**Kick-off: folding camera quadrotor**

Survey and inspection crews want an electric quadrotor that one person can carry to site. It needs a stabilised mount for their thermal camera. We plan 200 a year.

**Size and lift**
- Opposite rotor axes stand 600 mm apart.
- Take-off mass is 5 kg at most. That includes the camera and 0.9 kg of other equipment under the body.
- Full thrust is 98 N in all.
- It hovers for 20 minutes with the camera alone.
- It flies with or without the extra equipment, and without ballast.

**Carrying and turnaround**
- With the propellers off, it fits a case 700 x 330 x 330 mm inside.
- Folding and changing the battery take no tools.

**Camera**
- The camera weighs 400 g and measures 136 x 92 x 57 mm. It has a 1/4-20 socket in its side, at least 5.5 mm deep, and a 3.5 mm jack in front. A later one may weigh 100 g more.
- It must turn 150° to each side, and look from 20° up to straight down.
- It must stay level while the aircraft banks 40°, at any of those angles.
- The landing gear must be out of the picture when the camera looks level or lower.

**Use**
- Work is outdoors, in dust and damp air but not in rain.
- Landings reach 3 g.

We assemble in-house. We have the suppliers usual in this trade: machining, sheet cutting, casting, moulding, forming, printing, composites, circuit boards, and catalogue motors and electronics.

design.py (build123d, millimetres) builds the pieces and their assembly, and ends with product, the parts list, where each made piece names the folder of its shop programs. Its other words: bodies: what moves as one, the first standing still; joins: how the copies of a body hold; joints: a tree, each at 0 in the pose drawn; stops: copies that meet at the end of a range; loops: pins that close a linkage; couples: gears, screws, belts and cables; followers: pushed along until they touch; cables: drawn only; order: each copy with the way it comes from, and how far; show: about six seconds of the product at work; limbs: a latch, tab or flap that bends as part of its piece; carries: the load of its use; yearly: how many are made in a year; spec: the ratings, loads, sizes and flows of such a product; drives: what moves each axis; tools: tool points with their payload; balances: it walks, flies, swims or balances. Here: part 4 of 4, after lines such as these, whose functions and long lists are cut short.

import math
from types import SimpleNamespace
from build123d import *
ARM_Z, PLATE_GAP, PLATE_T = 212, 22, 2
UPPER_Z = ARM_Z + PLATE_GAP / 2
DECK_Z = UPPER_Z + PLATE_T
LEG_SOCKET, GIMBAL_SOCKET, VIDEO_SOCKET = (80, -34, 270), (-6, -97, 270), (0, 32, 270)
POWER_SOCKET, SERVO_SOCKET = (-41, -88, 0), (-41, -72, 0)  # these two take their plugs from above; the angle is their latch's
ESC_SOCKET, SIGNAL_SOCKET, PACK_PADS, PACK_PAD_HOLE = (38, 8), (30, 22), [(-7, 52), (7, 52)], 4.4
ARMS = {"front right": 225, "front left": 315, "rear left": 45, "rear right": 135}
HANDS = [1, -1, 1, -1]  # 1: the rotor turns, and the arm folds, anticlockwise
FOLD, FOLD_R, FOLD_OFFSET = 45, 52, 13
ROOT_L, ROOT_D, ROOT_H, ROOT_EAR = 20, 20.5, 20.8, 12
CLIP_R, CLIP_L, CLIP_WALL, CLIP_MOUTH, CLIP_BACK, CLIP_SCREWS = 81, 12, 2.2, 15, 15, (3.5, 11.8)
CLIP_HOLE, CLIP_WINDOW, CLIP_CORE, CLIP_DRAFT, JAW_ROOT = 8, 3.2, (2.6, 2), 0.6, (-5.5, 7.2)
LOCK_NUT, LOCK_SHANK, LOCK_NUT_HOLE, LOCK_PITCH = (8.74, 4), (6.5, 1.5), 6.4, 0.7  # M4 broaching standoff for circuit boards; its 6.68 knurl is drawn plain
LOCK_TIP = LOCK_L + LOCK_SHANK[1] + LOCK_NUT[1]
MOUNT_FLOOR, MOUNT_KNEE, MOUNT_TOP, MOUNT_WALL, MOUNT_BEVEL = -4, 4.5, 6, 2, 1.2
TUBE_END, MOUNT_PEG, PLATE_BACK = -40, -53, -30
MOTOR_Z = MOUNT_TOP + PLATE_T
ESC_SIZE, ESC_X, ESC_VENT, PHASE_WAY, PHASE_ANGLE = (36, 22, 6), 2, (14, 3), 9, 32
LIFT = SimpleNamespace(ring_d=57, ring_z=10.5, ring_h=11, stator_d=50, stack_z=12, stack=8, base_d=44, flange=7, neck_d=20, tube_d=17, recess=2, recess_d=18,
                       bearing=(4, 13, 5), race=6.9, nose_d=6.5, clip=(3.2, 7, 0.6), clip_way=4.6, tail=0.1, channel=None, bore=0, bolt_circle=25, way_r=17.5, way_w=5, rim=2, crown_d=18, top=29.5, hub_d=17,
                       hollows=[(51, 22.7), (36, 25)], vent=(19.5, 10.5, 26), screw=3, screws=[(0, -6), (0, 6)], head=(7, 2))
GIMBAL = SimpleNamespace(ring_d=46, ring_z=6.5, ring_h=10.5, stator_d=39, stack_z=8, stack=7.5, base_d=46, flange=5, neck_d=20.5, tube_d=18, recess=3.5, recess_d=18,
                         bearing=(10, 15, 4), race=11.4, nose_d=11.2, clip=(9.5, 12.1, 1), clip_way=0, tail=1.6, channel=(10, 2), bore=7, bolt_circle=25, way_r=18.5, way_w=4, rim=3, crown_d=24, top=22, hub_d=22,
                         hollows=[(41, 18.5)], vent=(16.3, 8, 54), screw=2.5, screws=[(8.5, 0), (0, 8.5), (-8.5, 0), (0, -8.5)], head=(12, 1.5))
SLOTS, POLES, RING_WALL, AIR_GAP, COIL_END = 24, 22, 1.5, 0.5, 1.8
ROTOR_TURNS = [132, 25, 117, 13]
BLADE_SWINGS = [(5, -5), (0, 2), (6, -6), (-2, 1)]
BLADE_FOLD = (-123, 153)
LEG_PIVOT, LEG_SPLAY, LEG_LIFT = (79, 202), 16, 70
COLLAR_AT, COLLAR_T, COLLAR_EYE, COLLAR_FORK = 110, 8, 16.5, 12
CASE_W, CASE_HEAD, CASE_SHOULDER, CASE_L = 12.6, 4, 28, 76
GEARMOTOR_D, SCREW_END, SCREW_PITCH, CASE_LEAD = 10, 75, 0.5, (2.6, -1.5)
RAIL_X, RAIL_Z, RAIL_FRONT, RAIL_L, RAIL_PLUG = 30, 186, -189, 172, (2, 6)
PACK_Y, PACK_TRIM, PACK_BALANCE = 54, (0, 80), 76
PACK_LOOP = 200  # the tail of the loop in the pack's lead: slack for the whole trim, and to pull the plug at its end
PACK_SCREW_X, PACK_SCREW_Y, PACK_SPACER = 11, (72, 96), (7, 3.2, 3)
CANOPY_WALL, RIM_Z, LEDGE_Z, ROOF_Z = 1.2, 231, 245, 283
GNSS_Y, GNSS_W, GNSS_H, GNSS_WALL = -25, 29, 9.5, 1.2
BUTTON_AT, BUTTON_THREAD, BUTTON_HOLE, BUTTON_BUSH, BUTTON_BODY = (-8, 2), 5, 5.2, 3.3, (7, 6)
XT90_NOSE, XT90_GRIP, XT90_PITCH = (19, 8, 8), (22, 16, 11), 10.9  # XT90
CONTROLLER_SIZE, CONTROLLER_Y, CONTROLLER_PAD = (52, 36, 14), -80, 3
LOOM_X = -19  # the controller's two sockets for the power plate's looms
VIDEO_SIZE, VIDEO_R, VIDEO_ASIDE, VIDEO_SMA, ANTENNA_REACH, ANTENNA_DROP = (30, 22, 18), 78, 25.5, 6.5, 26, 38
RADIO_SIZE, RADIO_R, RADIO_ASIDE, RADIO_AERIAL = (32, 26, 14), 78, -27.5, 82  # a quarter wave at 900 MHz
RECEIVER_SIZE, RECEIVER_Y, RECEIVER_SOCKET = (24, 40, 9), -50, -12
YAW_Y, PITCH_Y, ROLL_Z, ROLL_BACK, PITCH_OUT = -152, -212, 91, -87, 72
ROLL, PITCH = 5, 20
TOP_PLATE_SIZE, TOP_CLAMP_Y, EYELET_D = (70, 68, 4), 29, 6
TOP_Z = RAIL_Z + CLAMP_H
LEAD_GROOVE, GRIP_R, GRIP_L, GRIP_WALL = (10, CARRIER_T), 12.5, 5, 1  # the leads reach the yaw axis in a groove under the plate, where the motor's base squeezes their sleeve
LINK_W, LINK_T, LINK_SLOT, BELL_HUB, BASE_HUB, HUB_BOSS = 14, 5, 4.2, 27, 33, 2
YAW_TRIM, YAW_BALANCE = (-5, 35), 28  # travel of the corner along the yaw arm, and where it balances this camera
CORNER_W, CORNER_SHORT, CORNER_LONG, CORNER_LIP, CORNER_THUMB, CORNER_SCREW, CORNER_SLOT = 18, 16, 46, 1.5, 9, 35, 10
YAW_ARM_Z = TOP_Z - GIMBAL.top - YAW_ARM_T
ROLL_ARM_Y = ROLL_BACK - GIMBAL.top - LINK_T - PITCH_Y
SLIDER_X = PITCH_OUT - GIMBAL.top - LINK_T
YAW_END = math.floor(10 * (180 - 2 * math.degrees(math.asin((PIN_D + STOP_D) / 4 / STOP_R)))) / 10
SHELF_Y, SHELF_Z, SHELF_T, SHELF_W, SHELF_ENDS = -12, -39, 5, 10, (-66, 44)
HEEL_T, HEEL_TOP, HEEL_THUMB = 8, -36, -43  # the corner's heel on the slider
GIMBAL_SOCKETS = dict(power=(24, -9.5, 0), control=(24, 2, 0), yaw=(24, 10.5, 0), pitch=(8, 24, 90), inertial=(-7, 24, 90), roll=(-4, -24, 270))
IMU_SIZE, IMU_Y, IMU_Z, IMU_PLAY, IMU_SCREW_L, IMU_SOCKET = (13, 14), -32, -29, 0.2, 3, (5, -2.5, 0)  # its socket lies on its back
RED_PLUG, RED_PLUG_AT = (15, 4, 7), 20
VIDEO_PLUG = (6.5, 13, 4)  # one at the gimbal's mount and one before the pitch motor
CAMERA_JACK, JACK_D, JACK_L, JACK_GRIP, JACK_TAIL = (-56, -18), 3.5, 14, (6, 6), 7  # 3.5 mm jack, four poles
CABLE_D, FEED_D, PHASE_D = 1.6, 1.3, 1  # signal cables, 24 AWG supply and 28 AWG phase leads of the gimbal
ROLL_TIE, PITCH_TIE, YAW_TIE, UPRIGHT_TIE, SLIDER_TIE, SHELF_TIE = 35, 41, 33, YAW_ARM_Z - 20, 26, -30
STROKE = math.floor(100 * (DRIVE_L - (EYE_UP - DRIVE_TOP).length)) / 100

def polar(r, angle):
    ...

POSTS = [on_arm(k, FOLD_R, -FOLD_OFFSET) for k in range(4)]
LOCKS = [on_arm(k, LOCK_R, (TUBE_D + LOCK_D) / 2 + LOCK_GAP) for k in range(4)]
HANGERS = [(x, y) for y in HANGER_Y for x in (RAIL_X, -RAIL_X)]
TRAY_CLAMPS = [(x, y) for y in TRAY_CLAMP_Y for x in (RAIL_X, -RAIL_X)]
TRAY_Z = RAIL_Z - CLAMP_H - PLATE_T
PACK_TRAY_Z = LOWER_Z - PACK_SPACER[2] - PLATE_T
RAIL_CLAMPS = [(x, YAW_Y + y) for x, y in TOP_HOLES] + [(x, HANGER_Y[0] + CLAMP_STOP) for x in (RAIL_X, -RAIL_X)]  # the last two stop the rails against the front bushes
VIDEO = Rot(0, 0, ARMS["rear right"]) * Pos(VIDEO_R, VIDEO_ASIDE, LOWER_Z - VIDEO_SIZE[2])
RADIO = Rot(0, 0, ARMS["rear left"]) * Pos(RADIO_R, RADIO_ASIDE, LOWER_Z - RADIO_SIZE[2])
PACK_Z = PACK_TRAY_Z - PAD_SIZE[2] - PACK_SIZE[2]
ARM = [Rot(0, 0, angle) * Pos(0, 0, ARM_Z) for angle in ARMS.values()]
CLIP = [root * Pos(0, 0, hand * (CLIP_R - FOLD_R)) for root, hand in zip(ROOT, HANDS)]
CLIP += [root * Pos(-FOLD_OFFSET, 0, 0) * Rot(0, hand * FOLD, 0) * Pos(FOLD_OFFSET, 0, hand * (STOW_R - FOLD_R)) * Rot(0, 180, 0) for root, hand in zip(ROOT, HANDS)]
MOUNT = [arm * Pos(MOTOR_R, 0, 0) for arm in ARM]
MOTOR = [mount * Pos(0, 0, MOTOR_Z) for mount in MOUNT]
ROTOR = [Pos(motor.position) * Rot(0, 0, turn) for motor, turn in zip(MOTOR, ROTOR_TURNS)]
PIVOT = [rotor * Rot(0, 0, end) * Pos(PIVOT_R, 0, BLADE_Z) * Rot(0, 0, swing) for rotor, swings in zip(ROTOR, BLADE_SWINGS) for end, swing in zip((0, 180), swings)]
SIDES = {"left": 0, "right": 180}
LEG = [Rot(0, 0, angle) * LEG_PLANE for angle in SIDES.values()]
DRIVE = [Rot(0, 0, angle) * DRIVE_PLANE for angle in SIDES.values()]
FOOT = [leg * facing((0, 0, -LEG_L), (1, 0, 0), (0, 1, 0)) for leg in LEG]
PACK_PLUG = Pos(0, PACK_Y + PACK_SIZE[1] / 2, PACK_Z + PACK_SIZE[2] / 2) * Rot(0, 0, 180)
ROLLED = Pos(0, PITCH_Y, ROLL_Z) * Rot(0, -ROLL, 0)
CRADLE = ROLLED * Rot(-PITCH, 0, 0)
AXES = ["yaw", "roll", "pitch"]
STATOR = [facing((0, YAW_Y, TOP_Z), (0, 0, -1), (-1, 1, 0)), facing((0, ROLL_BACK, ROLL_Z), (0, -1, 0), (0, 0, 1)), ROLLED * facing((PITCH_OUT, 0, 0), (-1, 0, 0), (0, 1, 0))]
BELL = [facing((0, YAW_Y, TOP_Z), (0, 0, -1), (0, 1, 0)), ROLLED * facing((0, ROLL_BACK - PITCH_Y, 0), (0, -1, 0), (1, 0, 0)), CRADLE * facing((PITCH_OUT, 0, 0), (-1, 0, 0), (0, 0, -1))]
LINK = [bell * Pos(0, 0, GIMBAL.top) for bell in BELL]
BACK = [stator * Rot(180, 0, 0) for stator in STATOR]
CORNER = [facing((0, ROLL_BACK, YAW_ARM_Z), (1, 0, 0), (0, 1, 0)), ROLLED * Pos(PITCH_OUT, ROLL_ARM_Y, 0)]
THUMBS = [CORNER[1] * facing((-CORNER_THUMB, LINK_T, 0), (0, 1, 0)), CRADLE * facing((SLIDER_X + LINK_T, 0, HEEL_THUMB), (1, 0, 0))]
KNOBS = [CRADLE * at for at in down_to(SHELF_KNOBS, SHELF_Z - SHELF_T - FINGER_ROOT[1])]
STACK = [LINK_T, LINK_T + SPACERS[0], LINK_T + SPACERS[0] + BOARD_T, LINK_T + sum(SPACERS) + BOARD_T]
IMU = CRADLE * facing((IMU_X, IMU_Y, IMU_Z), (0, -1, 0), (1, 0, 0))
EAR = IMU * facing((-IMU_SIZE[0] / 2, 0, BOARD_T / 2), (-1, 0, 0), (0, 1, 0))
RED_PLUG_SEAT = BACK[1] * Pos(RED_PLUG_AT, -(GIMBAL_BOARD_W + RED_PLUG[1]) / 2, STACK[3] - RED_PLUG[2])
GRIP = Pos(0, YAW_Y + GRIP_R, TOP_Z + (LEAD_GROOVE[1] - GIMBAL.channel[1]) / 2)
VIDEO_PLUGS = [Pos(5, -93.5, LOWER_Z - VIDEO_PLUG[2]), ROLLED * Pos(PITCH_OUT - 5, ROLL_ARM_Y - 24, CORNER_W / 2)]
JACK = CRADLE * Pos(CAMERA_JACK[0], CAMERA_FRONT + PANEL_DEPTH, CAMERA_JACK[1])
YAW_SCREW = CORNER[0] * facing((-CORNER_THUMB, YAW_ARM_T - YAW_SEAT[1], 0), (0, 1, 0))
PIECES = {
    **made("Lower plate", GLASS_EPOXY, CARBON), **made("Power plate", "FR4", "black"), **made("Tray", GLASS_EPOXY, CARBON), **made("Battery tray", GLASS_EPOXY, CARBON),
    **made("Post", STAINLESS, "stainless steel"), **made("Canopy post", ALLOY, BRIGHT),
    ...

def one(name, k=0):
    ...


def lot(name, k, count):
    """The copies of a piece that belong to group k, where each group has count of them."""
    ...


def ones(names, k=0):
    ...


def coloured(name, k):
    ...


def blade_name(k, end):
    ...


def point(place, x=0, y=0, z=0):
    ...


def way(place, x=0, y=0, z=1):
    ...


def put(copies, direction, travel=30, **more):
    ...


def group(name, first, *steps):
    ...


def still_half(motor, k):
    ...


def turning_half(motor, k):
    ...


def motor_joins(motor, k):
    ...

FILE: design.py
def motor_steps(motor, m, k, place):
    """Builds one outrunner aside; place is that of its clip."""
    out, back, side, clip = way(place), way(place, 0, 0, -1), way(place, -1, 0, 0), one(f"{motor} clip", k)
    lower, upper = [ones(f"{motor} bearing outer ring, {motor} bearing inner ring", 2 * k + i) for i in (0, 1)]
    return [group(f"{motor} {k + 1} bell", one(f"{motor} bell", k), put(one(f"{motor} magnet ring", k), back, 15), put(one(f"{motor} shaft", k), out, 35)),
            group(f"{motor} {k + 1}", one(f"{motor} base", k), put(upper, out, 12), put(one(f"{motor} stator", k), out, 15),
                  put(f"@{motor} {k + 1} bell", out, 35),  # a tubular anvil reaches through the empty lower seat and backs the upper inner ring
                  put(lower, back, 12),  # a flat sleeve pushes both rings at once; the shaft's head stands on an anvil, and soft jaws hold the base by its rim
                  {"put": [clip], "path": [[m.clip_way * v for v in side], [8 * v for v in back]]} if m.clip_way else put(clip, back, 8))]


def lead(d, colour, *stops):
    """A cable through (body, place, point, direction) stops."""
    return {"d": d, "finish": f"{colour} rubber", "through": [[body, point(place, *at), way(place, *heading)] for body, place, at, heading in stops]}


def loom(d, colours, *stops):
    """Loose cores side by side along one way."""
    def beside(by, body, place, at, heading):
        aside = Vector(heading).cross(Vector(UP))
        return body, place, Vector(at) + (aside.normalized() if aside.length else Vector(0, 1, 0)) * by, heading

    return [lead(d, colour, *[beside((k - (len(colours) - 1) / 2) * 1.1 * d, *stop) for stop in stops]) for k, colour in enumerate(colours)]


UP, DOWN, WORLD = (0, 0, 1), (0, 0, -1), Location()
bodies, joins, joints, stops, loops, couples, drives, limbs, followers = {"frame": []}, [], [], [], [], [], [], [], []
units, arms_in, legs_on = [], [], []

for k, (name, hand) in enumerate(zip(ARMS, HANDS)):
    arm, rotor, mount_k, cap_k, tube_k = f"{name} arm", f"{name} rotor", coloured("motor mount", k), coloured("mount cap", k), one("Arm tube", k)
    inward, lock, lock_out = way(ARM[k], -1, 0, 0), f"{name} lock", 360 * math.ceil(LOCK_TIP / LOCK_PITCH)
    bodies[lock] = ones("Arm lock, Lock friction ring", k)
    bodies[arm] = [mount_k, cap_k, *ones("Arm tube, Tube grommet, Lead sleeve, Arm clamp, Arm pin, Arm pinch screw, Speed controller, Motor plate", k), *lot("Cap screw", k, 2), *lot("Motor plate screw", k, 4),
                   *lot("Motor plate nut", k, 4), *lot("Motor screw", k, 4), *still_half("Motor", k)]
    bodies[rotor] = [*turning_half("Motor", k), one("Prop adapter", k), coloured("lower bar", k), coloured("upper bar", k), *lot("Hub screw", k, 2), *lot("Blade screw", k, 2),
                     *lot("Blade bush", k, 2), *lot("Blade friction ring", k, 2), *lot("Blade washer", k, 2)]
    joins += [[tube_k, one("Arm clamp", k), "clamp"], [tube_k, mount_k, "clamp"], [one("Tube grommet", k), tube_k, "press"], *motor_joins("Motor", k),
              [*ones("Lead sleeve, Motor plate", k), "press"], [*ones("Arm pin, Arm clamp", k), "press"], [one("Lock standoff", k), "Power plate-1", "press"], [*bodies[lock], "press"],
              [one("Speed controller", k), mount_k, "glue"]]  # double-sided tape
    parked = {f"{other} rotor": (90 - turn + 90) % 180 - 90 for other, turn in zip(ARMS, ROTOR_TURNS)}
    joints += [{"name": lock, "type": "screw", "on": "frame", "moves": lock, "at": [*LOCKS[k], UPPER_Z], "axis": list(DOWN), "pitch": LOCK_PITCH, "range": [0, lock_out],
                "comes_out": True, "holds_by": [one("Lock friction ring", k), "Lower plate-1"]},  # it is off its thread after eight turns, and is then pulled out
               {"name": f"{name} fold", "type": "hinge", "on": "frame", "moves": arm, "at": [*POSTS[k], ARM_Z], "axis": [0, 0, hand], "range": [0, FOLD],
                "after": {**parked, lock: lock_out}, "holds_by": [one("Arm clip", k), tube_k]},  # the clip only locates the arm; in flight the lock holds it
               {"name": rotor, "type": "hinge", "on": arm, "moves": rotor, "at": point(MOTOR[k]), "axis": [0, 0, hand]}]
    stops += [{"joint": f"{name} fold", "at": 0, "between": [tube_k, one("Arm clip", k)]}, {"joint": f"{name} fold", "at": FOLD, "between": [tube_k, one("Arm clip", k + 4)]}]
    for state, i in (("open", k), ("folded", k + 4)):
        for half, s in (("upper", 1), ("lower", -1)):
            jaw = f"{name} {state} {half} jaw"
            limbs += [{"name": jaw, "of": one("Arm clip", i), "box": [[JAW_ROOT[0], min(s, s * 12), -CLIP_L], [9, max(s, s * 12), CLIP_L]],
                       "at": point(CLIP[i], JAW_ROOT[0], s * JAW_ROOT[1], 0), "axis": way(CLIP[i], 0, 0, s), "range": [0, 4]}]
            followers += [{"joint": jaw, "between": [jaw, tube_k], "toward": -1}]
    drives += [{"joint": rotor, "by": ones("Motor stator, Motor magnet ring", k), "rated": 0.4, "peak": 0.55, "speed": 42000, "brake": False}]
    for end in (0, 1):
        vane = f"{name} blade {end + 1}"
        bodies[vane] = [blade_name(k, end)]
        joints += [{"name": vane, "type": "hinge", "on": rotor, "moves": vane, "at": point(PIVOT[2 * k + end]), "axis": [0, 0, hand],
                    "range": [angle - hand * BLADE_SWINGS[k][end] for angle in BLADE_FOLD], "holds_by": [one("Blade friction ring", 2 * k + end), blade_name(k, end)]}]
        stops += [{"joint": vane, "at": angle, "between": [blade_name(k, end), other]}
                  for angle, other in zip(joints[-1]["range"], (coloured("lower bar", k), coloured("upper bar", k)))]
    units += [*motor_steps("Motor", LIFT, k, ROTOR[k]),
              group(f"{name} power unit", one("Motor plate", k), put(f"@Motor {k + 1}", UP), put(lot("Motor screw", k, 4), DOWN), put(one("Lead sleeve", k), DOWN, 15)),
              group(arm, mount_k, put(tube_k, UP), put(cap_k, UP), put(lot("Cap screw", k, 2), UP), put(one("Speed controller", k), UP), put(f"@{name} power unit", UP),
                    *[put(lot("Motor plate nut", 2 * k + i, 2), way(MOUNT[k], 0, s, 0), 20) for i, s in enumerate((-1, 1))], put(lot("Motor plate screw", k, 4), DOWN),
                    put(one("Arm clip", k), inward, 55), put(one("Arm clamp", k), inward), put(one("Arm pin", k), UP), put(one("Arm pinch screw", k), UP), put(one("Tube grommet", k), inward)),
              group(lock, one("Arm lock", k), put(one("Lock friction ring", k), UP, 40)),
              group(f"{name} propeller", coloured("lower bar", k), put(lot("Blade bush", k, 2), UP), put(lot("Blade friction ring", k, 2), UP), put([blade_name(k, 0), blade_name(k, 1)], UP),
                    put(lot("Blade washer", k, 2), UP), put(coloured("upper bar", k), UP), put(lot("Blade screw", k, 2), UP))]
    arms_in += [put(f"@{arm}", UP, 40), put(lot("Clip screw", k, 2), DOWN)]  # it comes down open over its post, with its clip on the tube

for k, side in enumerate(SIDES):
    leg, case_k, rod_k, spindle = f"{side} leg", f"{side} retract case", f"{side} retract rod", f"{side} lead screw"
    hinge, along, top, bottom, fore, aft = way(LEG[k], 0, -1, 0), way(LEG[k]), way(DRIVE[k]), way(DRIVE[k], *DOWN), way(LEG[k], 0, -1, 0), way(LEG[k], 0, 1, 0)
    inboard = way(DRIVE[k], -1, 0, 0)
    bodies[leg] = [*ones("Leg socket, Leg tube, Leg collar, Collar pin, Tee screw, Skid", k), *lot("Leg pinch screw", k, 2), *lot("Tee half", k, 2), *lot("Tee ear screw", k, 2),
                   *lot("Tee nut", k, 3), *lot("Skid cap", k, 2), *lot("Leg pin", k, 2)]
    bodies[case_k] = ones("Retract case, Retract plug, Retract gearmotor", k) + lot("Thrust washer", k, 2)
    bodies[rod_k], bodies[spindle] = ones("Retract rod, Lead nut, Retract buffer", k), ones("Retract lead screw, Thrust nut", k)
    joins += [[*ones(pair, k), "glue"] for pair in ("Lead nut, Retract rod", "Retract buffer, Lead nut", "Thrust nut, Retract lead screw")]  # the last with high-strength thread locker
    joins += [[pin, holder, "press"] for pin, holder in zip(lot("Leg pin", k, 2), ones("Leg socket, Leg collar", k))]
    joins += [[one("Leg tube", k), one(holder, k), "clamp"] for holder in ("Leg socket", "Leg collar")]
    joins += [[one("Leg tube", k), one("Tee half", 2 * k), "clamp"], *[[one("Skid", k), half, "glue"] for half in lot("Tee half", k, 2)]]
    joins += [[end, one("Skid", k), "press"] for end in lot("Skid cap", k, 2)] + [[one("Fork pin", i), one("Leg fork", k), "press"] for i in (k, k + 2)]
    joins += [[one("Collar pin", k), one("Leg collar", k), "press"], [one("Retract gearmotor", k), one("Retract case", k), "glue"], [one("Retract plug", k), one("Retract case", k), "glue"]]
    joints += [{"name": leg, "type": "hinge", "on": "frame", "moves": leg, "at": point(LEG[k]), "axis": hinge, "range": [0, LEG_LIFT]},
               {"name": case_k, "type": "hinge", "on": "frame", "moves": case_k, "at": point(DRIVE[k]), "axis": hinge},
               {"name": rod_k, "type": "slide", "on": case_k, "moves": rod_k, "at": point(DRIVE[k], 0, 0, -CASE_L), "axis": top, "range": [0, STROKE], "lifted": True},
               {"name": spindle, "type": "hinge", "on": case_k, "moves": spindle, "at": point(DRIVE[k], 0, 0, -CASE_SHOULDER), "axis": top}]
    stops += [{"joint": leg, "at": 0, "between": ones("Leg socket, Leg fork", k)}, {"joint": rod_k, "at": STROKE, "between": ones("Retract buffer, Retract case", k)}]
    loops += [{"between": [rod_k, leg], "at": point(LEG[k], COLLAR_EYE, 0, -COLLAR_AT), "axis": hinge}]
    couples += [{"follows": spindle, "drive": rod_k, "ratio": -360 / SCREW_PITCH, "between": ones("Retract lead screw, Lead nut", k)}]  # the screw drives the rod
    drives += [{"joint": rod_k, "by": ones("Retract gearmotor, Retract lead screw", k), "rated": 14, "peak": 25, "speed": 6.5, "brake": True}]
    units += [group(leg, one("Leg tube", k), put(one("Leg collar", k), along, 120), put(one("Leg socket", k), along), put(lot("Leg pin", k, 2), fore), put(lot("Leg pinch screw", k, 2), fore),
                    put(one("Tee half", 2 * k + 1), way(FOOT[k], 0, 0, -1)), put(one("Skid", k), way(FOOT[k])), put(one("Tee half", 2 * k), way(FOOT[k])),
                    put([*lot("Tee ear screw", k, 2), one("Tee screw", k)], way(FOOT[k])), put(lot("Tee nut", k, 3), way(FOOT[k], 0, 0, -1)),
                    put(one("Skid cap", 2 * k), aft), put(one("Skid cap", 2 * k + 1), fore)),
              group(rod_k, one("Retract rod", k), put(one("Lead nut", k), top), put(one("Retract buffer", k), top)),
              group(f"{side} retract", one("Retract case", k), put(lot("Thrust washer", k, 2), inboard, 15), put(one("Thrust nut", k), inboard, 15),
                    put(ones("Retract gearmotor, Retract lead screw", k), top, 85), put(one("Retract plug", k), top), put(f"@{rod_k}", bottom))]
    units += [group(f"{side} gear", one("Leg fork", k), put(f"@{leg}", way(LEG[k], 0, 0, -1)), put(one("Fork pin", k), fore), put(f"@{side} retract", way(DRIVE[k], 1, 0, 0)),
                    put([one("Fork pin", k + 2), one("Collar pin", k)], fore))]
    legs_on += [put(f"@{side} gear", (1 - 2 * k, 0, 0), 50), put(lot("Frame screw", 1 - k, 2), DOWN)]

SHELF_CLAMP = [*lot("Black shelf screw", 0, 2), "Bright shelf screw-1"]
bodies["yaw"] = [*turning_half("Gimbal motor", 0), *lot("Bell screw", 0, 4), *ones("Yaw arm, Yaw pin, Yaw arm tie, Lead bush")]
bodies["upright"] = [*still_half("Gimbal motor", 1), *lot("Gimbal motor screw", 0, 4), *lot("Board spacer", 0, 4), *lot("Guard spacer", 0, 4), *lot("Guard screw", 0, 4),
                     *ones("Corner, Yaw arm washer, Yaw arm screw, Corner screw, Upright, Upright tie, Gimbal controller, Controller guard, Gimbal plug")]
bodies["roll"] = [*turning_half("Gimbal motor", 1), *still_half("Gimbal motor", 2), *lot("Bell screw", 1, 4), *lot("Gimbal motor screw", 1, 4), *lot("Cable tie", 0, 2),
                  *ones("Swing arm, Pitch arm, Thumbscrew"), *ones("Corner, Corner screw, Video plug, Lead bush", 1)]
bodies["pitch"] = [*turning_half("Gimbal motor", 2), *lot("Bell screw", 2, 4), "Lead bush-3", "Thumbscrew-2", *SHELF_CLAMP, *lot("Bracket screw", 0, 2), *lot("Bracket nut", 0, 2), *lot("Holder screw", 0, 2),
                   *ones("Pitch slider, Slider tie, Shelf corner, Camera shelf, Shelf tie, Camera bracket, Sensor holder, Inertial board, Inertial board screw, Inertial board nut"),
                   *ones("Camera, Camera lens, Camera plug, Camera screw")]
bodies["pack"] = [*ones("Battery tray, Battery, Battery plug"), *lot("Battery pad", 0, 4), *lot("Battery strap", 0, 2)]
# The pack's tray stands forward for carrying. For flight it is slid aft and its four screws are tightened before the pack, which covers them, is strapped on.
joints += [{"name": "pack trim", "type": "slide", "on": "frame", "moves": "pack", "at": [0, sum(PACK_SCREW_Y) / 2, PACK_TRAY_Z], "axis": [0, 1, 0], "range": list(PACK_TRIM),
            "holds_by": ["Clamp washer-5", "Battery tray-1"]}]
stops += [{"joint": "pack trim", "at": trim, "between": [screw_k, "Battery tray-1"]} for trim, screw_k in zip(PACK_TRIM, ("Battery tray screw-3", "Battery tray screw-1"))]
# Before flight the corner is slid aft along the yaw arm until the camera stays put when the aircraft is leant, and its screw is tightened.
# With the camera over 30 degrees down, the controller holds roll within 25 degrees, which keeps the camera's tail off the yaw hub.
joints += [{"name": "yaw", "type": "hinge", "on": "frame", "moves": "yaw", "at": point(STATOR[0]), "axis": list(UP), "range": [-YAW_END, YAW_END], "after": {"yaw trim": YAW_BALANCE}},
           {"name": "yaw trim", "type": "slide", "on": "yaw", "moves": "upright", "at": point(YAW_SCREW), "axis": [0, 1, 0], "range": list(YAW_TRIM), "holds_by": ["Yaw arm washer-1", "Yaw arm-1"]},
           {"name": "roll", "type": "hinge", "on": "upright", "moves": "roll", "at": point(STATOR[1]), "axis": [0, -1, 0], "range": [-45 - ROLL, 45 - ROLL]},
           {"name": "pitch", "type": "hinge", "on": "roll", "moves": "pitch", "at": point(STATOR[2]), "axis": way(ROLLED, 1, 0, 0), "range": [PITCH - 60, PITCH + 130]}]
stops += [{"joint": "yaw", "at": angle, "between": ["Yaw pin-1", "Yaw stop-1"]} for angle in (-YAW_END, YAW_END)]
stops += [{"joint": "yaw trim", "at": trim, "between": ["Yaw arm screw-1", "Yaw arm-1"]} for trim in YAW_TRIM]
for k, axis in enumerate(AXES):
    joins += motor_joins("Gimbal motor", k)
    units += motor_steps("Gimbal motor", GIMBAL, k, BELL[k])
    drives += [{"joint": axis, "by": ones("Gimbal motor stator, Gimbal motor magnet ring", k), "rated": 0.12, "peak": 0.18, "speed": 120, "brake": False}]

joins += [[one("Rail bush", k), one(other, i), "press"] for k, (x, _) in enumerate(HANGERS) for other, i in (("Hanger", k), ("Rail", int(x < 0)))]
joins += [[one(clamp, k), one("Rail", int(x < 0)), "clamp"] for clamp, places in (("Rail clamp", RAIL_CLAMPS), ("Tray clamp", TRAY_CLAMPS)) for k, (x, _) in enumerate(places)]
joins += [[one("Rail plug", k), one("Rail", k % 2), "press"] for k in range(4)] + [["Deck grommet-1", "Power plate-1", "press"], ["Battery plug-1", "Battery-1", "press"]]
joins += [[standoff, "Lower plate-1", "press"] for standoff in lot("Battery tray standoff", 0, 4)]
joins += [[band, held, "tie"] for band in lot("Battery strap", 0, 2) for held in ("Battery-1", "Battery tray-1")]
# Pads, receivers, the telemetry radio and the in-line plugs are held by adhesive tape
joins += [[a, b, "glue"] for a, b in [("GNSS housing-1", "Canopy-1"), ("GNSS receiver-1", "Canopy-1"), *[(pad, "Battery tray-1") for pad in lot("Battery pad", 0, 4)],
                                      ("Controller pad-1", "Power plate-1"), ("Flight controller-1", "Controller pad-1"), ("Receiver-1", "Tray-1"), ("Telemetry radio-1", "Lower plate-1"),
                                      ("Video plug-1", "Lower plate-1"), ("Video plug-2", "Corner-2"), ("Gimbal plug-1", "Controller guard-1")]]
joins += [["Eyelet-1", "Gimbal plate-1", "glue"], ["Lead grip-1", "Yaw carrier-1", "clamp"], ["Yaw pin-1", "Yaw arm-1", "press"], ["Camera plug-1", "Camera-1", "press"]]
joins += [[one("Lead bush", k), arm, "glue"] for k, arm in enumerate(ones("Yaw arm, Pitch arm, Pitch slider"))]
TIED = {"Yaw arm tie-1": "Yaw arm-1", "Upright tie-1": "Corner-1", "Cable tie-1": "Swing arm-1", "Cable tie-2": "Pitch arm-1", "Slider tie-1": "Pitch slider-1", "Shelf tie-1": "Camera shelf-1"}
joins += [[band, held, "tie"] for band, held in TIED.items()]

def corner_steps(k, link, fasteners, follower):
    """From the bell of gimbal motor k outward: its arm, the corner, and what the corner carries."""
    return [put(link, way(LINK[k])), put(lot("Bell screw", k, 4), way(LINK[k])), put(one("Corner", k), way(CORNER[k], 0, -1, 0), 10),
            *[put(copy, way(CORNER[k], 0, 1, 0), 15) for copy in fasteners], put(follower, way(CORNER[k], 1, 0, 0), 10), put(one("Corner screw", k), way(CORNER[k], -1, 0, 0), 12)]


SIDEWAYS, REARWARD = way(CRADLE, -1, 0, 0), (0, 1, 0)
order = [
    *units,
    group("cradle", "Camera shelf-1", put("Camera bracket-1", way(CRADLE)), put(lot("Bracket screw", 0, 2), way(CRADLE, *DOWN)), put(lot("Bracket nut", 0, 2), way(CRADLE)),
          put("Sensor holder-1", SIDEWAYS), put(lot("Holder screw", 0, 2), SIDEWAYS), {"put": ["Inertial board nut-1"], "path": [[5 * v for v in way(EAR, *DOWN)], [12 * v for v in way(IMU)]]},
          put("Inertial board-1", way(IMU)), put("Inertial board screw-1", SIDEWAYS)),
    group("slider", "Pitch slider-1", put("Lead bush-3", way(LINK[2]))),
    group("pitch stage", "Pitch arm-1", put("Lead bush-2", way(BACK[2])), put("@Gimbal motor 3", way(STATOR[2])), put(lot("Gimbal motor screw", 1, 4), way(BACK[2])),
          put("@slider", way(LINK[2])), put(lot("Bell screw", 2, 4), way(LINK[2])), put("Shelf corner-1", SIDEWAYS, 10), put("Thumbscrew-2", way(THUMBS[1]), 15),
          put("@cradle", way(CRADLE, 0, -1, 0), 20), put(SHELF_CLAMP, way(KNOBS[0]), 15)),
    group("roll stage", "Upright-1", put("@Gimbal motor 2", way(STATOR[1])), put(lot("Gimbal motor screw", 0, 4), REARWARD), put(lot("Board spacer", 0, 4), REARWARD),
          put("Gimbal controller-1", REARWARD), put(lot("Guard spacer", 0, 4), REARWARD), put("Controller guard-1", REARWARD), put(lot("Guard screw", 0, 4), REARWARD),
          put("Gimbal plug-1", (-1, 0, 0)), *corner_steps(1, "Swing arm-1", ["Thumbscrew-1"], "@pitch stage"), put("Video plug-2", way(ROLLED))),
    group("yaw arm", "Yaw arm-1", put("Yaw pin-1", UP), put("Lead bush-1", DOWN)),
    group("gimbal", "Yaw carrier-1", put("@Gimbal motor 1", DOWN), put(lot("Yaw motor screw", 0, 4), UP), put("Yaw stop-1", DOWN), put("Yaw motor screw-5", UP), put("Lead grip-1", UP),
          put("Gimbal plate-1", UP), put("Eyelet-1", UP), put(lot("Rail clamp", 0, 4), DOWN, 10), put(lot("Clamp washer", 2, 4), UP), put(lot("Gimbal plate screw", 0, 4), UP),
          *corner_steps(0, "@yaw arm", ["Yaw arm washer-1", "Yaw arm screw-1"], "@roll stage"), {"put": list(TIED), "in_place": "tied"}),
    group("tray", "Tray-1", put("Receiver-1", UP)),
    group("battery tray", "Battery tray-1", put(lot("Battery pad", 0, 4), DOWN)),
    group("deck", "Power plate-1", put(lot("Lock standoff", 0, 4), UP), put("Deck grommet-1", UP), put(lot("Canopy post", 0, 3), UP), put(lot("Canopy post screw", 0, 3), DOWN)),
    group("canopy", "Canopy-1", put("GNSS receiver-1", UP), put("GNSS housing-1", UP), put("Safety button-1", DOWN), put("Button nut-1", UP)),
    {"put": ["Lower plate-1"]},
    put(lot("Battery tray standoff", 0, 4), UP), put(lot("Hanger", 0, 4), DOWN), put(lot("Hanger screw", 0, 8), UP), put(lot("Rail bush", 0, 4), REARWARD, 12),
    put(lot("Post", 0, 4), UP), put(lot("Post washer", 0, 4), DOWN), put(lot("Post screw", 0, 4), DOWN), *legs_on,
    *[step for k in range(4, 8) for step in (put(one("Arm clip", k), UP), put(lot("Clip screw", k, 2), DOWN))],
    put(lot("Arm shim", 0, 4), UP), *arms_in, put(lot("Arm shim", 1, 4), UP),
    put("Video transmitter-1", DOWN), put(lot("Video screw", 0, 2), DOWN), put(lot("Video nut", 0, 2), UP), put("@deck", UP), put(lot("Post washer", 1, 4), UP),
    put(lot("Post screw", 1, 4) + lot("Frame screw", 1, 4) + lot("Clip screw", 1, 16), UP), *[put(f"@{name} lock", DOWN, 40) for name in ARMS],
    put("Video plug-1", DOWN), put("Telemetry radio-1", DOWN), put(["Antenna plug-1", "Antenna-1"], way(VIDEO, 1, 0, 0)),
    put(lot("Tray clamp", 0, 4) + lot("Rail clamp", 2, 2), DOWN), put(lot("Rail", 0, 2), REARWARD, RAIL_L + 20), put(lot("Rail pinch screw", 2, 2), DOWN), put(lot("Rail plug", 1, 2), REARWARD),
    put("@tray", DOWN, 40), put(lot("Clamp washer", 0, 4), DOWN), put(lot("Tray screw", 0, 4), DOWN),
    put(lot("Battery tray spacer", 0, 4), DOWN), put("@battery tray", DOWN, 60), put(lot("Clamp washer", 1, 4), DOWN), put(lot("Battery tray screw", 0, 4), DOWN),
    put("@gimbal", (0, -1, 0), 90), put(lot("Rail pinch screw", 0, 4), DOWN, 15), put(lot("Rail plug", 0, 2), (0, -1, 0)),
    put("Controller pad-1", UP), put("Flight controller-1", UP, 60),
    put("@canopy", UP, 70), put(lot("Canopy screw", 0, 3), UP, 50),
    put(["Camera-1", "Camera lens-1"], way(CRADLE, 0, -1, 0), 110), put("Camera screw-1", SIDEWAYS), put("Camera plug-1", way(CRADLE, 0, -1, 0), 20),
    put(lot("Prop adapter", 0, 4), UP), *[put(f"@{name} propeller", UP) for name in ARMS], put(lot("Hub screw", 0, 8), UP),
    put("Battery-1", DOWN, 60), {"put": lot("Battery strap", 0, 2), "in_place": "tied"}, put("Battery plug-1", REARWARD, 12),
]

# Rails: 22.2 V, 80 A peak, from the pack's fuse through its XT90 plug, a 10 AWG lead and the shunt into the power plate's planes; 5 V 3 A and 12 V 5 A from the plate's two converters, each fused.
# Rotors: one 30 A speed controller each, fed 22.2 V (20 A peak) from an XT30 socket on top of the plate and signalled from a socket beside it, through the tube; three 18 AWG phase leads (23 A peak) to the stator.
# Legs: one 12 V bridge each on the power plate, with a twin lead to the gear motor (0.15 A); the flight controller switches off at 0.25 A at the stops, and the bridge gives 0.5 A to start away from them.
# Gimbal: 12 V 3 A to its controller, through doubled contacts; its three bridges feed the yaw, roll and pitch motors (1 A each); the inertial board hangs on its 3.3 V bus; a lead from the flight controller aims it.
# Flight controller: 5 V, with current and voltage, from the plate; it feeds and reads the GNSS receiver, control receiver, telemetry radio and safety button.
# Video: 12 V 0.4 A to the transmitter, through two in-line plugs and the camera's jack. With gimbal and legs that is 4.4 A at the most.
# Gimbal leads: they cross yaw and pitch through the 7 mm shafts, and roll in a loop; each is threaded by its smaller plug, one by one; a sleeve or a tie grips them on each side of each joint.
# Stop: the safety button blocks all four speed controllers; the pack's plug, in the open at the tail, cuts everything.
UNDER_DECK, ON_DECK, FC_Z, FC_FRONT = UPPER_Z - 2.7, DECK_Z + 2.5, DECK_Z + CONTROLLER_PAD + CONTROLLER_SIZE[2] / 2, CONTROLLER_Y - CONTROLLER_SIZE[1] / 2
FORWARD, LEFT, RIGHT = (0, -1, 0), (1, 0, 0), (-1, 0, 0)
FC_TOP, VIDEO_Z = FC_Z + CONTROLLER_SIZE[2] / 2, VIDEO_SIZE[2] - VIDEO_SMA
PLUG_IN, XT30_IN = 3, 13  # from a socket's mouth to its contacts
SUPPLY, PHASES = ("red", "black"), ("red", "yellow", "black")


def fixed(*stops):
    """Stops on the frame: a point, then its direction."""
    return [("frame", WORLD, at, heading) for at, heading in zip(stops[::2], stops[1::2])]


def riding(body, place, *stops):
    return [(body, place, at, heading) for at, heading in zip(stops[::2], stops[1::2])]


def at_controller(socket, leaving, reach=14):
    """Two stops that plug into a socket of the gimbal controller."""
    x, y, angle = GIMBAL_SOCKETS[socket]
    (u, v), z, s = polar(1, angle), STACK[2] + 2.5, 1 if leaving else -1
    return riding("upright", BACK[1], (x - PLUG_IN * u, y - PLUG_IN * v, z), (s * u, s * v, 0), (x + reach * u, y + reach * v, z), (s * u, s * v, 0))[::s]


def abreast(by, body, place, *stops):
    """Stops of one core in a flat bundle: a point, its direction, and the way across the bundle, along which the core lies by off the middle."""
    return [(body, place, Vector(at) + Vector(across).normalized() * by, heading) for at, heading, across in zip(stops[::3], stops[1::3], stops[2::3])]


def quarter_turn(corner, before, after, radius):
    """Three stops that round a right angle."""
    corner, u, v = Vector(corner), Vector(before), Vector(after)
    return corner - u * radius, before, corner + (v - u) * radius * (1 - math.sqrt(0.5)), tuple(u + v), corner + v * radius, after


def through_the_yaw_shaft(x, phase=False):
    """From the sleeve under the plate to the tie on the yaw arm; the phases take the inside of both bends."""
    y, bend, top, under = (1.8, 3.7, -0.8, PHASE_D / 2) if phase else (-0.3, 5.8, 0.5, PHASE_D + CABLE_D / 2)
    y, top, under = YAW_Y + y, GRIP.position.Z + top, YAW_ARM_Z - under
    return [*fixed((x, YAW_Y + GRIP_R + GRIP_L / 2, top), FORWARD, *quarter_turn((x, y, top), FORWARD, DOWN, bend)),
            *riding("yaw", WORLD, *quarter_turn((x, y, under - 1.2), DOWN, REARWARD, bend), (x, YAW_Y + YAW_TIE - 2, under), REARWARD, (x, YAW_Y + YAW_TIE + 2, under), REARWARD)]


def into_the_groove(x):
    return fixed((x, YAW_Y + TOP_PLATE_SIZE[1] / 2 - 3, GRIP.position.Z + 0.5), FORWARD)


def under_the_upright_tie(side, y, d):
    x = side * (CORNER_W + d) / 2
    return riding("upright", WORLD, (x, y, UPRIGHT_TIE + 2), DOWN, (x, y, UPRIGHT_TIE - 2), DOWN)


def trim_loop(side, y, d):
    """Slack beside the corner, for the whole of its travel along the yaw arm."""
    return [*riding("yaw", WORLD, (side * 21, y - 18, 146), (side, 0, -0.4)), *riding("upright", WORLD, (side * 32, y - 6, 151), (0, 0.3, 1), (side * 20, y, 161), (-side, 0, 0)),
            *under_the_upright_tie(side, y, d)]


def roll_loop(by, y, edge, d):
    """From the upright's tie, round the roll motor, to the tie on the roll arm's upper (1) or lower (-1) edge."""
    z, middle, low = edge * (LINK_W + d) / 2, ROLL_ARM_Y + LINK_T / 2, 8 * (edge - 1)
    return [*abreast(by, "upright", WORLD, (21, y, 133 + low / 4), (1, 0.1, -0.3), REARWARD, (42, y + 4, 117 + low), DOWN, (0.5, 1, 0)),
            *abreast(by, "roll", ROLLED, (25, middle + 9, z), (0, -1, 0), RIGHT, (ROLL_TIE - 2, middle, z), LEFT, FORWARD, (ROLL_TIE + 2, middle, z), LEFT, FORWARD)]


def through_the_pitch_shaft(by):
    """From the pitch arm's tie, through the shaft, to the ties on the slider and on the shelf."""
    edge, arm, slider = (LINK_W + CABLE_D) / 2, PITCH_OUT + LINK_T / 2, SLIDER_X + LINK_T / 2
    behind, shelf = SHELF_Y + (SHELF_W + CABLE_D) / 2, SHELF_Z - SHELF_T / 2
    return [*abreast(by, "roll", ROLLED, (arm, PITCH_TIE + 2, edge), FORWARD, LEFT, (arm, PITCH_TIE - 2, edge), FORWARD, LEFT, (arm + 5, 22, edge + 2), (0.5, -1, -0.2), (1, 0.5, 1),
                     (arm + 9.5, 7, 1), (-0.15, -1, -0.4), (0, -0.4, 1), (arm + 1, 0, 0), RIGHT, UP),
            *abreast(by, "pitch", CRADLE, (SLIDER_X - 1, 0, 0), RIGHT, (0, 1, 1), (SLIDER_X - 9, 6, -8), (0, 0.6, -1), (-0.3, 1, 0.5), (slider, edge, 2 - SLIDER_TIE), DOWN, LEFT,
                     (slider, edge, -2 - SLIDER_TIE), DOWN, LEFT, (SLIDER_X - 5, edge + 2, HEEL_TOP), (-1, 0, -0.4), (0.4, 0, -1), (SLIDER_X - 16, edge - 3, shelf), (-1, -0.8, 0), DOWN,
                     (10, behind + 0.5, shelf), RIGHT, DOWN, (SHELF_TIE + 2, behind, shelf), RIGHT, DOWN, (SHELF_TIE - 2, behind, shelf), RIGHT, DOWN)]


def off_the_coils(by, body, place, angle):
    """From a gimbal motor's coils, through a slot of its base, and out along the channel under it."""
    r, level = GIMBAL.way_r - 1, GIMBAL.channel[1] / 2
    return riding(body, place * Rot(0, 0, angle), (r, by, GIMBAL.stack_z - COIL_END), DOWN, *quarter_turn((r, by, level), DOWN, LEFT, 3.5), (GIMBAL.base_d / 2 + 1, by, level), LEFT)


def backward(stops):
    return [(body, place, at, tuple(-v for v in heading)) for body, place, at, heading in reversed(stops)]


cables = []
for k, name in enumerate(ARMS):
    arm, (sx, sy) = f"{name} arm", [math.copysign(1, v) for v in ARM[k].x_axis.direction][:2]
    for colour, d, aside, lift in (("red", 2.4, 2.5, 0), ("black", 2.4, -2.5, 0), ("white", 1.4, 0, 2.5)):
        (x, y), depth = (SIGNAL_SOCKET, PLUG_IN) if lift else ((ESC_SOCKET[0], ESC_SOCKET[1] + aside * sx * sy), XT30_IN)
        cables += [lead(d, colour, *riding(arm, MOUNT[k], (ESC_X - ESC_SIZE[0] / 2, aside, lift), RIGHT, (TUBE_END, aside, lift), RIGHT),
                        *riding(arm, ARM[k], (FOLD_R - ROOT_L / 2, aside, lift), RIGHT),
                        *riding("frame", ARM[k], (20, aside, lift - 3), RIGHT, (7, aside, DECK_Z - ARM_Z), UP),
                        *fixed((sx * 17, sy * y, DECK_Z + 11), (sx, 0, 0), (sx * (x - 2), sy * y, ON_DECK), (sx, 0, 0), (sx * (x + depth), sy * y, ON_DECK), (sx, 0, 0)))]
    for colour, aside in (("red", -2), ("yellow", 0), ("black", 2)):
        x, y = polar(LIFT.way_r, PHASE_ANGLE + 4 * aside)
        cables += [lead(2.3, colour, *riding(arm, MOUNT[k], (x, y, MOTOR_Z + LIFT.stack_z - COIL_END), DOWN, (x, y, MOUNT_TOP), DOWN,
                                              (x, min(y, ESC_SIZE[1] / 2 - 0.5), MOUNT_FLOOR + MOUNT_WALL + ESC_SIZE[2] - 1), DOWN))]
for k, side in enumerate(SIDES):
    s, (x, y, _) = 1 - 2 * k, LEG_SOCKET
    cables += loom(1, ("orange", "brown"), *riding(f"{side} retract case", DRIVE[k], (3.7, 0, -CASE_HEAD), UP, (CASE_W / 2 + 1, 0, CASE_LEAD[1]), LEFT),
                   *fixed((s * 108, -15, 216), (-s * 0.5, -1, -0.3), (s * 90, -42, 205), (-s * 0.4, -1, -0.2), (s * 82, -60, 212), UP, (s * x, y - 6, UNDER_DECK), REARWARD,
                          (s * x, y + PLUG_IN, UNDER_DECK), REARWARD))  # the loop gives the case its swing
for colour, (x, y) in zip(("black", "red"), PACK_PADS):  # out between the plates, and round a loop that rolls aft with the pack
    pole, level, loop = -math.copysign(XT90_PITCH / 2, x), UPPER_Z - 14, 15 + x / 2
    cables += [lead(4.5, colour, *fixed(*quarter_turn((x, y, level), DOWN, REARWARD, 14), (x, 104, level), REARWARD, (loop, PACK_LOOP - 26, level - 3), (0.1, 1, -0.1)),
                    *riding("pack", WORLD, (loop, PACK_LOOP, 186), DOWN),
                    *riding("pack", PACK_PLUG, (pole, -XT90_GRIP[1] - 4, 0), REARWARD, (pole, -XT90_GRIP[1], 0), REARWARD, (pole, XT90_NOSE[1] - 1, 0), REARWARD))]
for colours, (x, y, _) in ((("red", "red", "white", "white", "black", "black"), POWER_SOCKET), (("black", *["white"] * 10), SERVO_SOCKET)):
    for k, colour in enumerate(colours):  # loose 28 AWG silicone cores in a bow, which leaves the controller free on its foam
        cables += [lead(0.9, colour, *abreast(1.25 * ((len(colours) - 1) / 2 - k), "frame", WORLD, (x, y, DECK_Z + 1), UP, REARWARD, (x, y, DECK_Z + 8), UP, REARWARD,
                                              (x + 1, y + 1, FC_TOP + 2), (0.3, 0, 1), REARWARD, (LOOM_X - 8, y + 2, FC_TOP + 12), LEFT, REARWARD,
                                              (LOOM_X, y, FC_TOP + 4), DOWN, REARWARD, (LOOM_X, y, FC_TOP), DOWN, REARWARD))]
cables += [
    lead(2, "black", *fixed((0, GNSS_Y, ROOF_Z), DOWN, (6, GNSS_Y - 3, 252), DOWN, (20, -38, 241), (1, -0.8, 0), (28, -48, 252), UP, (12, -60, 264), (-1, -1, 0), (1, -68, FC_Z + 7), DOWN)),  # slack to lift the canopy
    lead(1.2, "black", *fixed((*BUTTON_AT, ROOF_Z - 7), DOWN, (BUTTON_AT[0], -4, 269), FORWARD, (BUTTON_AT[0], -20, 267), (0, -1, -0.5), (-20, -36, 241), RIGHT,
                               (-28, -48, 252), UP, (-18, -60, 262), (1, -1, 0), (BUTTON_AT[0], -68, FC_Z + 7), DOWN)),
    lead(1.6, "orange", *fixed((-3, FC_FRONT, FC_Z), FORWARD, (-3, -108, 222), DOWN, (-10, -105, 199), (0, 0.4, -1), (-8, -84, 193), (0.3, 1, 0), (-1.5, -69, 195), (0.2, 1, 0),
                               (0, RECEIVER_Y + RECEIVER_SOCKET, TRAY_Z + PLATE_T + RECEIVER_SIZE[2]), DOWN)),
    lead(1.6, "yellow", *fixed((18, FC_FRONT, FC_Z), FORWARD, (16, -108, 222), DOWN, (12, -105, 199), (0, 0.4, -1), (13, -84, 191), REARWARD, (16, -63, 194), (0.4, 1, 0.1), (RAIL_X, -57, 195), (1, 0.1, 0),
                               (48, -36, 192), REARWARD, (50, 2, 192), (0.2, 1, 0)), *riding("frame", RADIO, (-RADIO_SIZE[0] / 2 - 6, 0, RADIO_SIZE[2] / 2), LEFT, (-RADIO_SIZE[0] / 2, 0, RADIO_SIZE[2] / 2), LEFT)),
    lead(0.8, "black", *fixed((-RECEIVER_SIZE[0] / 2, -58, TRAY_Z + 3), RIGHT, (-40, -58, TRAY_Z + 3), RIGHT, (-62, -36, 184), (-0.5, 1, 0.2), (-74, -22, 180), (-0.6, 0.2, -1), (-70, -32, 168), (0.5, -1, -0.4))),  # the receiver's aerial
    lead(1.2, "black", *riding("frame", RADIO, (RADIO_SIZE[0] / 2 - 4, 0, 0), DOWN, (RADIO_SIZE[0] / 2 - 4, 0, -RADIO_AERIAL), DOWN)),  # the telemetry radio's aerial
    *loom(1.2, SUPPLY, *fixed((VIDEO_SOCKET[0], VIDEO_SOCKET[1] + PLUG_IN, ON_DECK), FORWARD, (0, 16, DECK_Z + 7), FORWARD, (0, 8.5, UPPER_Z), DOWN, (-12, 2, 204), (-1, -0.2, -0.1),
                              (-34, 0, 204), (-1, 0, -0.1), (-47, 5, 197), (-0.7, 0.7, -0.7)), *riding("frame", VIDEO, (-VIDEO_SIZE[0] / 2 - 6, 4, VIDEO_Z), LEFT, (-VIDEO_SIZE[0] / 2, 4, VIDEO_Z), LEFT)),
    lead(CABLE_D, "black", *riding("frame", VIDEO, (-VIDEO_SIZE[0] / 2, -4, VIDEO_Z), RIGHT, (-VIDEO_SIZE[0] / 2 - 8, -4, VIDEO_Z), RIGHT),
         *fixed((-45, 0, 191), FORWARD, (-45, -38, 193), FORWARD, (-RAIL_X, -56, 195), (1, -0.1, 0), (-4, -60, 197), (1, -0.5, 0)),
         *riding("frame", VIDEO_PLUGS[0], (0, VIDEO_PLUG[1] / 2 + 9, 2), FORWARD, (0, VIDEO_PLUG[1] / 2 - 1, 2), FORWARD)),
    lead(CABLE_D, "black", *riding("frame", VIDEO_PLUGS[0], (0, 1 - VIDEO_PLUG[1] / 2, 2), FORWARD), *fixed((3.5, -110, 195), (-0.2, -1, 0)), *into_the_groove(2.2), *through_the_yaw_shaft(2.2),
         *trim_loop(1, -95.1, CABLE_D), *roll_loop(0.85, -96, 1, CABLE_D), *riding("roll", ROLLED, (56, ROLL_ARM_Y, 10.4), (1, -0.3, 0.1)),
         *riding("roll", VIDEO_PLUGS[1], (0, VIDEO_PLUG[1] / 2 + 4, 2), FORWARD, (0, VIDEO_PLUG[1] / 2 - 1, 2), FORWARD)),
    lead(CABLE_D, "black", *riding("roll", VIDEO_PLUGS[1], (0, 1 - VIDEO_PLUG[1] / 2, 2), FORWARD), *riding("roll", ROLLED, (PITCH_OUT - 1, 54, 10.4), (0.4, -1, -0.1)), *through_the_pitch_shaft(-0.85),
         *riding("pitch", CRADLE, (-38, -5.5, SHELF_Z + 1), (-1, 0, 0.6), (-45, -11, SHELF_Z + 4), FORWARD, (-49, -21, SHELF_Z + 3), (-0.8, -1, 0)),
         *riding("pitch", JACK, (0, -JACK_GRIP[1] / 2, -JACK_TAIL - 2), UP, (0, -JACK_GRIP[1] / 2, 1 - JACK_TAIL), UP)),
    lead(CABLE_D, "brown", *fixed((4, FC_FRONT, FC_Z), FORWARD, (4, -110, 222), DOWN, (1, -106, 203), DOWN), *into_the_groove(0.45), *through_the_yaw_shaft(0.45), *trim_loop(-1, -88.9, CABLE_D),
         *riding("upright", WORLD, (-8, -79, 132), (0.5, 0.6, -1)), *at_controller("control", False, 6)),
    lead(CABLE_D, "black", *at_controller("inertial", True, 1), *riding("upright", WORLD, (35, -75, 96), UP, (27, -80, 140), (-0.1, -0.2, 1), (17, -88, 157), (-1, -0.4, 0)),
         *under_the_upright_tie(1, -89.9, CABLE_D), *roll_loop(-0.85, -90, 1, CABLE_D), *riding("roll", ROLLED, (58, ROLL_ARM_Y + 3, 10.2), LEFT, (PITCH_OUT + 2, ROLL_ARM_Y - 14, 10.2), FORWARD),
         *through_the_pitch_shaft(0.85), *riding("pitch", CRADLE, (-39, -5, SHELF_Z - 1), (-1, 0, 0.8), (-46, -11, SHELF_Z + 6), FORWARD, (-51, -21, SHELF_Z + 5.5), (-1, -0.8, 0)),
         *riding("pitch", IMU, (IMU_SOCKET[0] + 6, IMU_SOCKET[1], -1.5), RIGHT, (IMU_SOCKET[0] - PLUG_IN, IMU_SOCKET[1], -1.5), RIGHT)),  # four cores in one jacket
    *loom(FEED_D, SUPPLY, *riding("upright", RED_PLUG_SEAT, (1 - RED_PLUG[0] / 2, 0, RED_PLUG[2] / 2), RIGHT, (-RED_PLUG[0] / 2 - 1, 0, RED_PLUG[2] / 2), RIGHT),
          *riding("upright", BACK[1], (1, -24, STACK[3] + 6), (-0.2, 1, 0.7), (22, -10, STACK[3] + 7), LEFT, (35, -9.5, STACK[3] + 2), (0.1, 0, -1)), *at_controller("power", False, 3)),
]
for colour, by in (("green", -0.7), ("black", 0.7)):
    x, y, _ = GIMBAL_SOCKET
    cables += [lead(FEED_D, colour, *abreast(by, "frame", WORLD, (x, y + PLUG_IN, UNDER_DECK), FORWARD, LEFT, (x, y - 3, UNDER_DECK), FORWARD, LEFT, (x - 1, -109, 211), DOWN, LEFT,
                                             (x, -107, 200), (0.1, -0.2, -1), LEFT), *into_the_groove(by - 1.75), *through_the_yaw_shaft(by - 1.75), *trim_loop(-1, by - 91.2, FEED_D),
                    *abreast(by, "upright", WORLD, (-20, -82, 134), (-0.8, 0.9, -0.6), REARWARD),
                    *abreast(by, "upright", RED_PLUG_SEAT, (RED_PLUG[0] / 2 + 2, 0, RED_PLUG[2] / 2), RIGHT, UP, (RED_PLUG[0] / 2 - 1, 0, RED_PLUG[2] / 2), RIGHT, UP))]
for colour, by in zip(PHASES, (-1.1, 0, 1.1)):
    cables += [lead(PHASE_D, colour, *fixed((by, YAW_Y + GIMBAL.way_r + 0.5, TOP_Z - GIMBAL.stack_z + COIL_END), UP, *quarter_turn((by, YAW_Y + GIMBAL.way_r + 0.5, GRIP.position.Z - 0.8), UP, FORWARD, 3.5)[:4]), *through_the_yaw_shaft(by, True), *trim_loop(1, -92.5 - by, PHASE_D),
                    *abreast(by, "upright", WORLD, (11, -84, 129), (0.1, 1, -0.6), (1, -0.5, -0.8)), *[(b, p, Vector(at) + (0, by, 0), h) for b, p, at, h in at_controller("yaw", False, 3)]),
               lead(PHASE_D, colour, *[(b, p, Vector(at) + (by, 0, 0), h) for b, p, at, h in at_controller("pitch", True, 1)],
                    *abreast(by, "upright", WORLD, (31, -75, 108), UP, RIGHT, (24, -78, 140), (-0.1, -0.2, 1), (-1, -1, 0), (16, -85, 155), (-1, -0.4, 0), FORWARD),
                    *under_the_upright_tie(1, -87.3 - by, PHASE_D), *roll_loop(-by, -87, -1, PHASE_D),
                    *abreast(by, "roll", ROLLED, (58, ROLL_ARM_Y - 3, -10.3), (1, -0.8, -0.1), (1, 1.2, 0), (PITCH_OUT + 1, 56, -10.3), (0.2, -1, 0), LEFT,
                             (PITCH_OUT + LINK_T / 2, PITCH_TIE + 2, -7.5), FORWARD, LEFT, (PITCH_OUT + LINK_T / 2, PITCH_TIE - 2, -7.5), FORWARD, LEFT, (PITCH_OUT + 1, 30, -19), (-0.2, -0.6, -0.8), (1, 0.5, -0.5)),
                    *backward(off_the_coils(by, "roll", STATOR[2], 45))),
               lead(PHASE_D, "black", *[(b, p, Vector(at) + (by, 0, 0), h) for b, p, at, h in at_controller("roll", True, 4)],
                    *abreast(by, "upright", BACK[1], (-13, -36, 7), (-1, 0, -0.6), (0, -1, 0), (-23, -29, 0), (-0.2, 1, -0.4), RIGHT), *backward(off_the_coils(by, "upright", STATOR[1], 135)))]

SPIN = [f"{name} rotor" for name in ARMS]
product = {
    "name": "Quadrotor with camera gimbal",
    "yearly": 200,
    "pieces": PIECES, "bodies": bodies, "joins": joins, "joints": joints, "stops": stops, "loops": loops, "couples": couples, "drives": drives,
    "limbs": limbs, "followers": followers,
    "tools": [{"on": "Camera shelf-1", "at": point(CRADLE), "payload_kg": 0.1},  # beyond the camera that is drawn
              {"on": "Battery tray-1", "at": [0, PACK_Y, PACK_Z], "payload_kg": 0.9}],  # strapped under the pack; take-off is limited to 5 kg in all
    "carries": [{"on": ["Tray-1"], "newtons": 9}, {"on": ["Battery tray-1"], "newtons": 9}],
    "balances": True,
    "cables": cables,
    "order": order,
    "show": [{"move": {"yaw trim": YAW_BALANCE, "pack trim": PACK_BALANCE}, "seconds": 0.7},
             {"move": {**dict.fromkeys(SPIN, 720), "pitch": PITCH, "roll": -ROLL}, "seconds": 1.2},
             {"move": {**dict.fromkeys(SPIN, 2160), "left retract rod": STROKE, "right retract rod": STROKE, "pitch": PITCH + 45}, "seconds": 1.8, "steady": True},
             {"move": {**dict.fromkeys(SPIN, 3240), "yaw": 80, "roll": 20, "pitch": PITCH + 85}, "seconds": 1.4, "steady": True},
             {"move": {**dict.fromkeys(SPIN, 4320), "yaw": -70, "roll": -25, "pitch": PITCH + 20}, "seconds": 1.4, "steady": True},
             {"move": {**dict.fromkeys(SPIN, 5400), "left retract rod": 0, "right retract rod": 0, "yaw": 0, "roll": 0, "pitch": 0}, "seconds": 1.6}],
    "spec": {"grams": 4000, "volts": 22.2,
             "loads": [{"on": "Motor bell-1", "newtons": 24.5, "way": list(UP)}]},  # a rotor's thrust
}
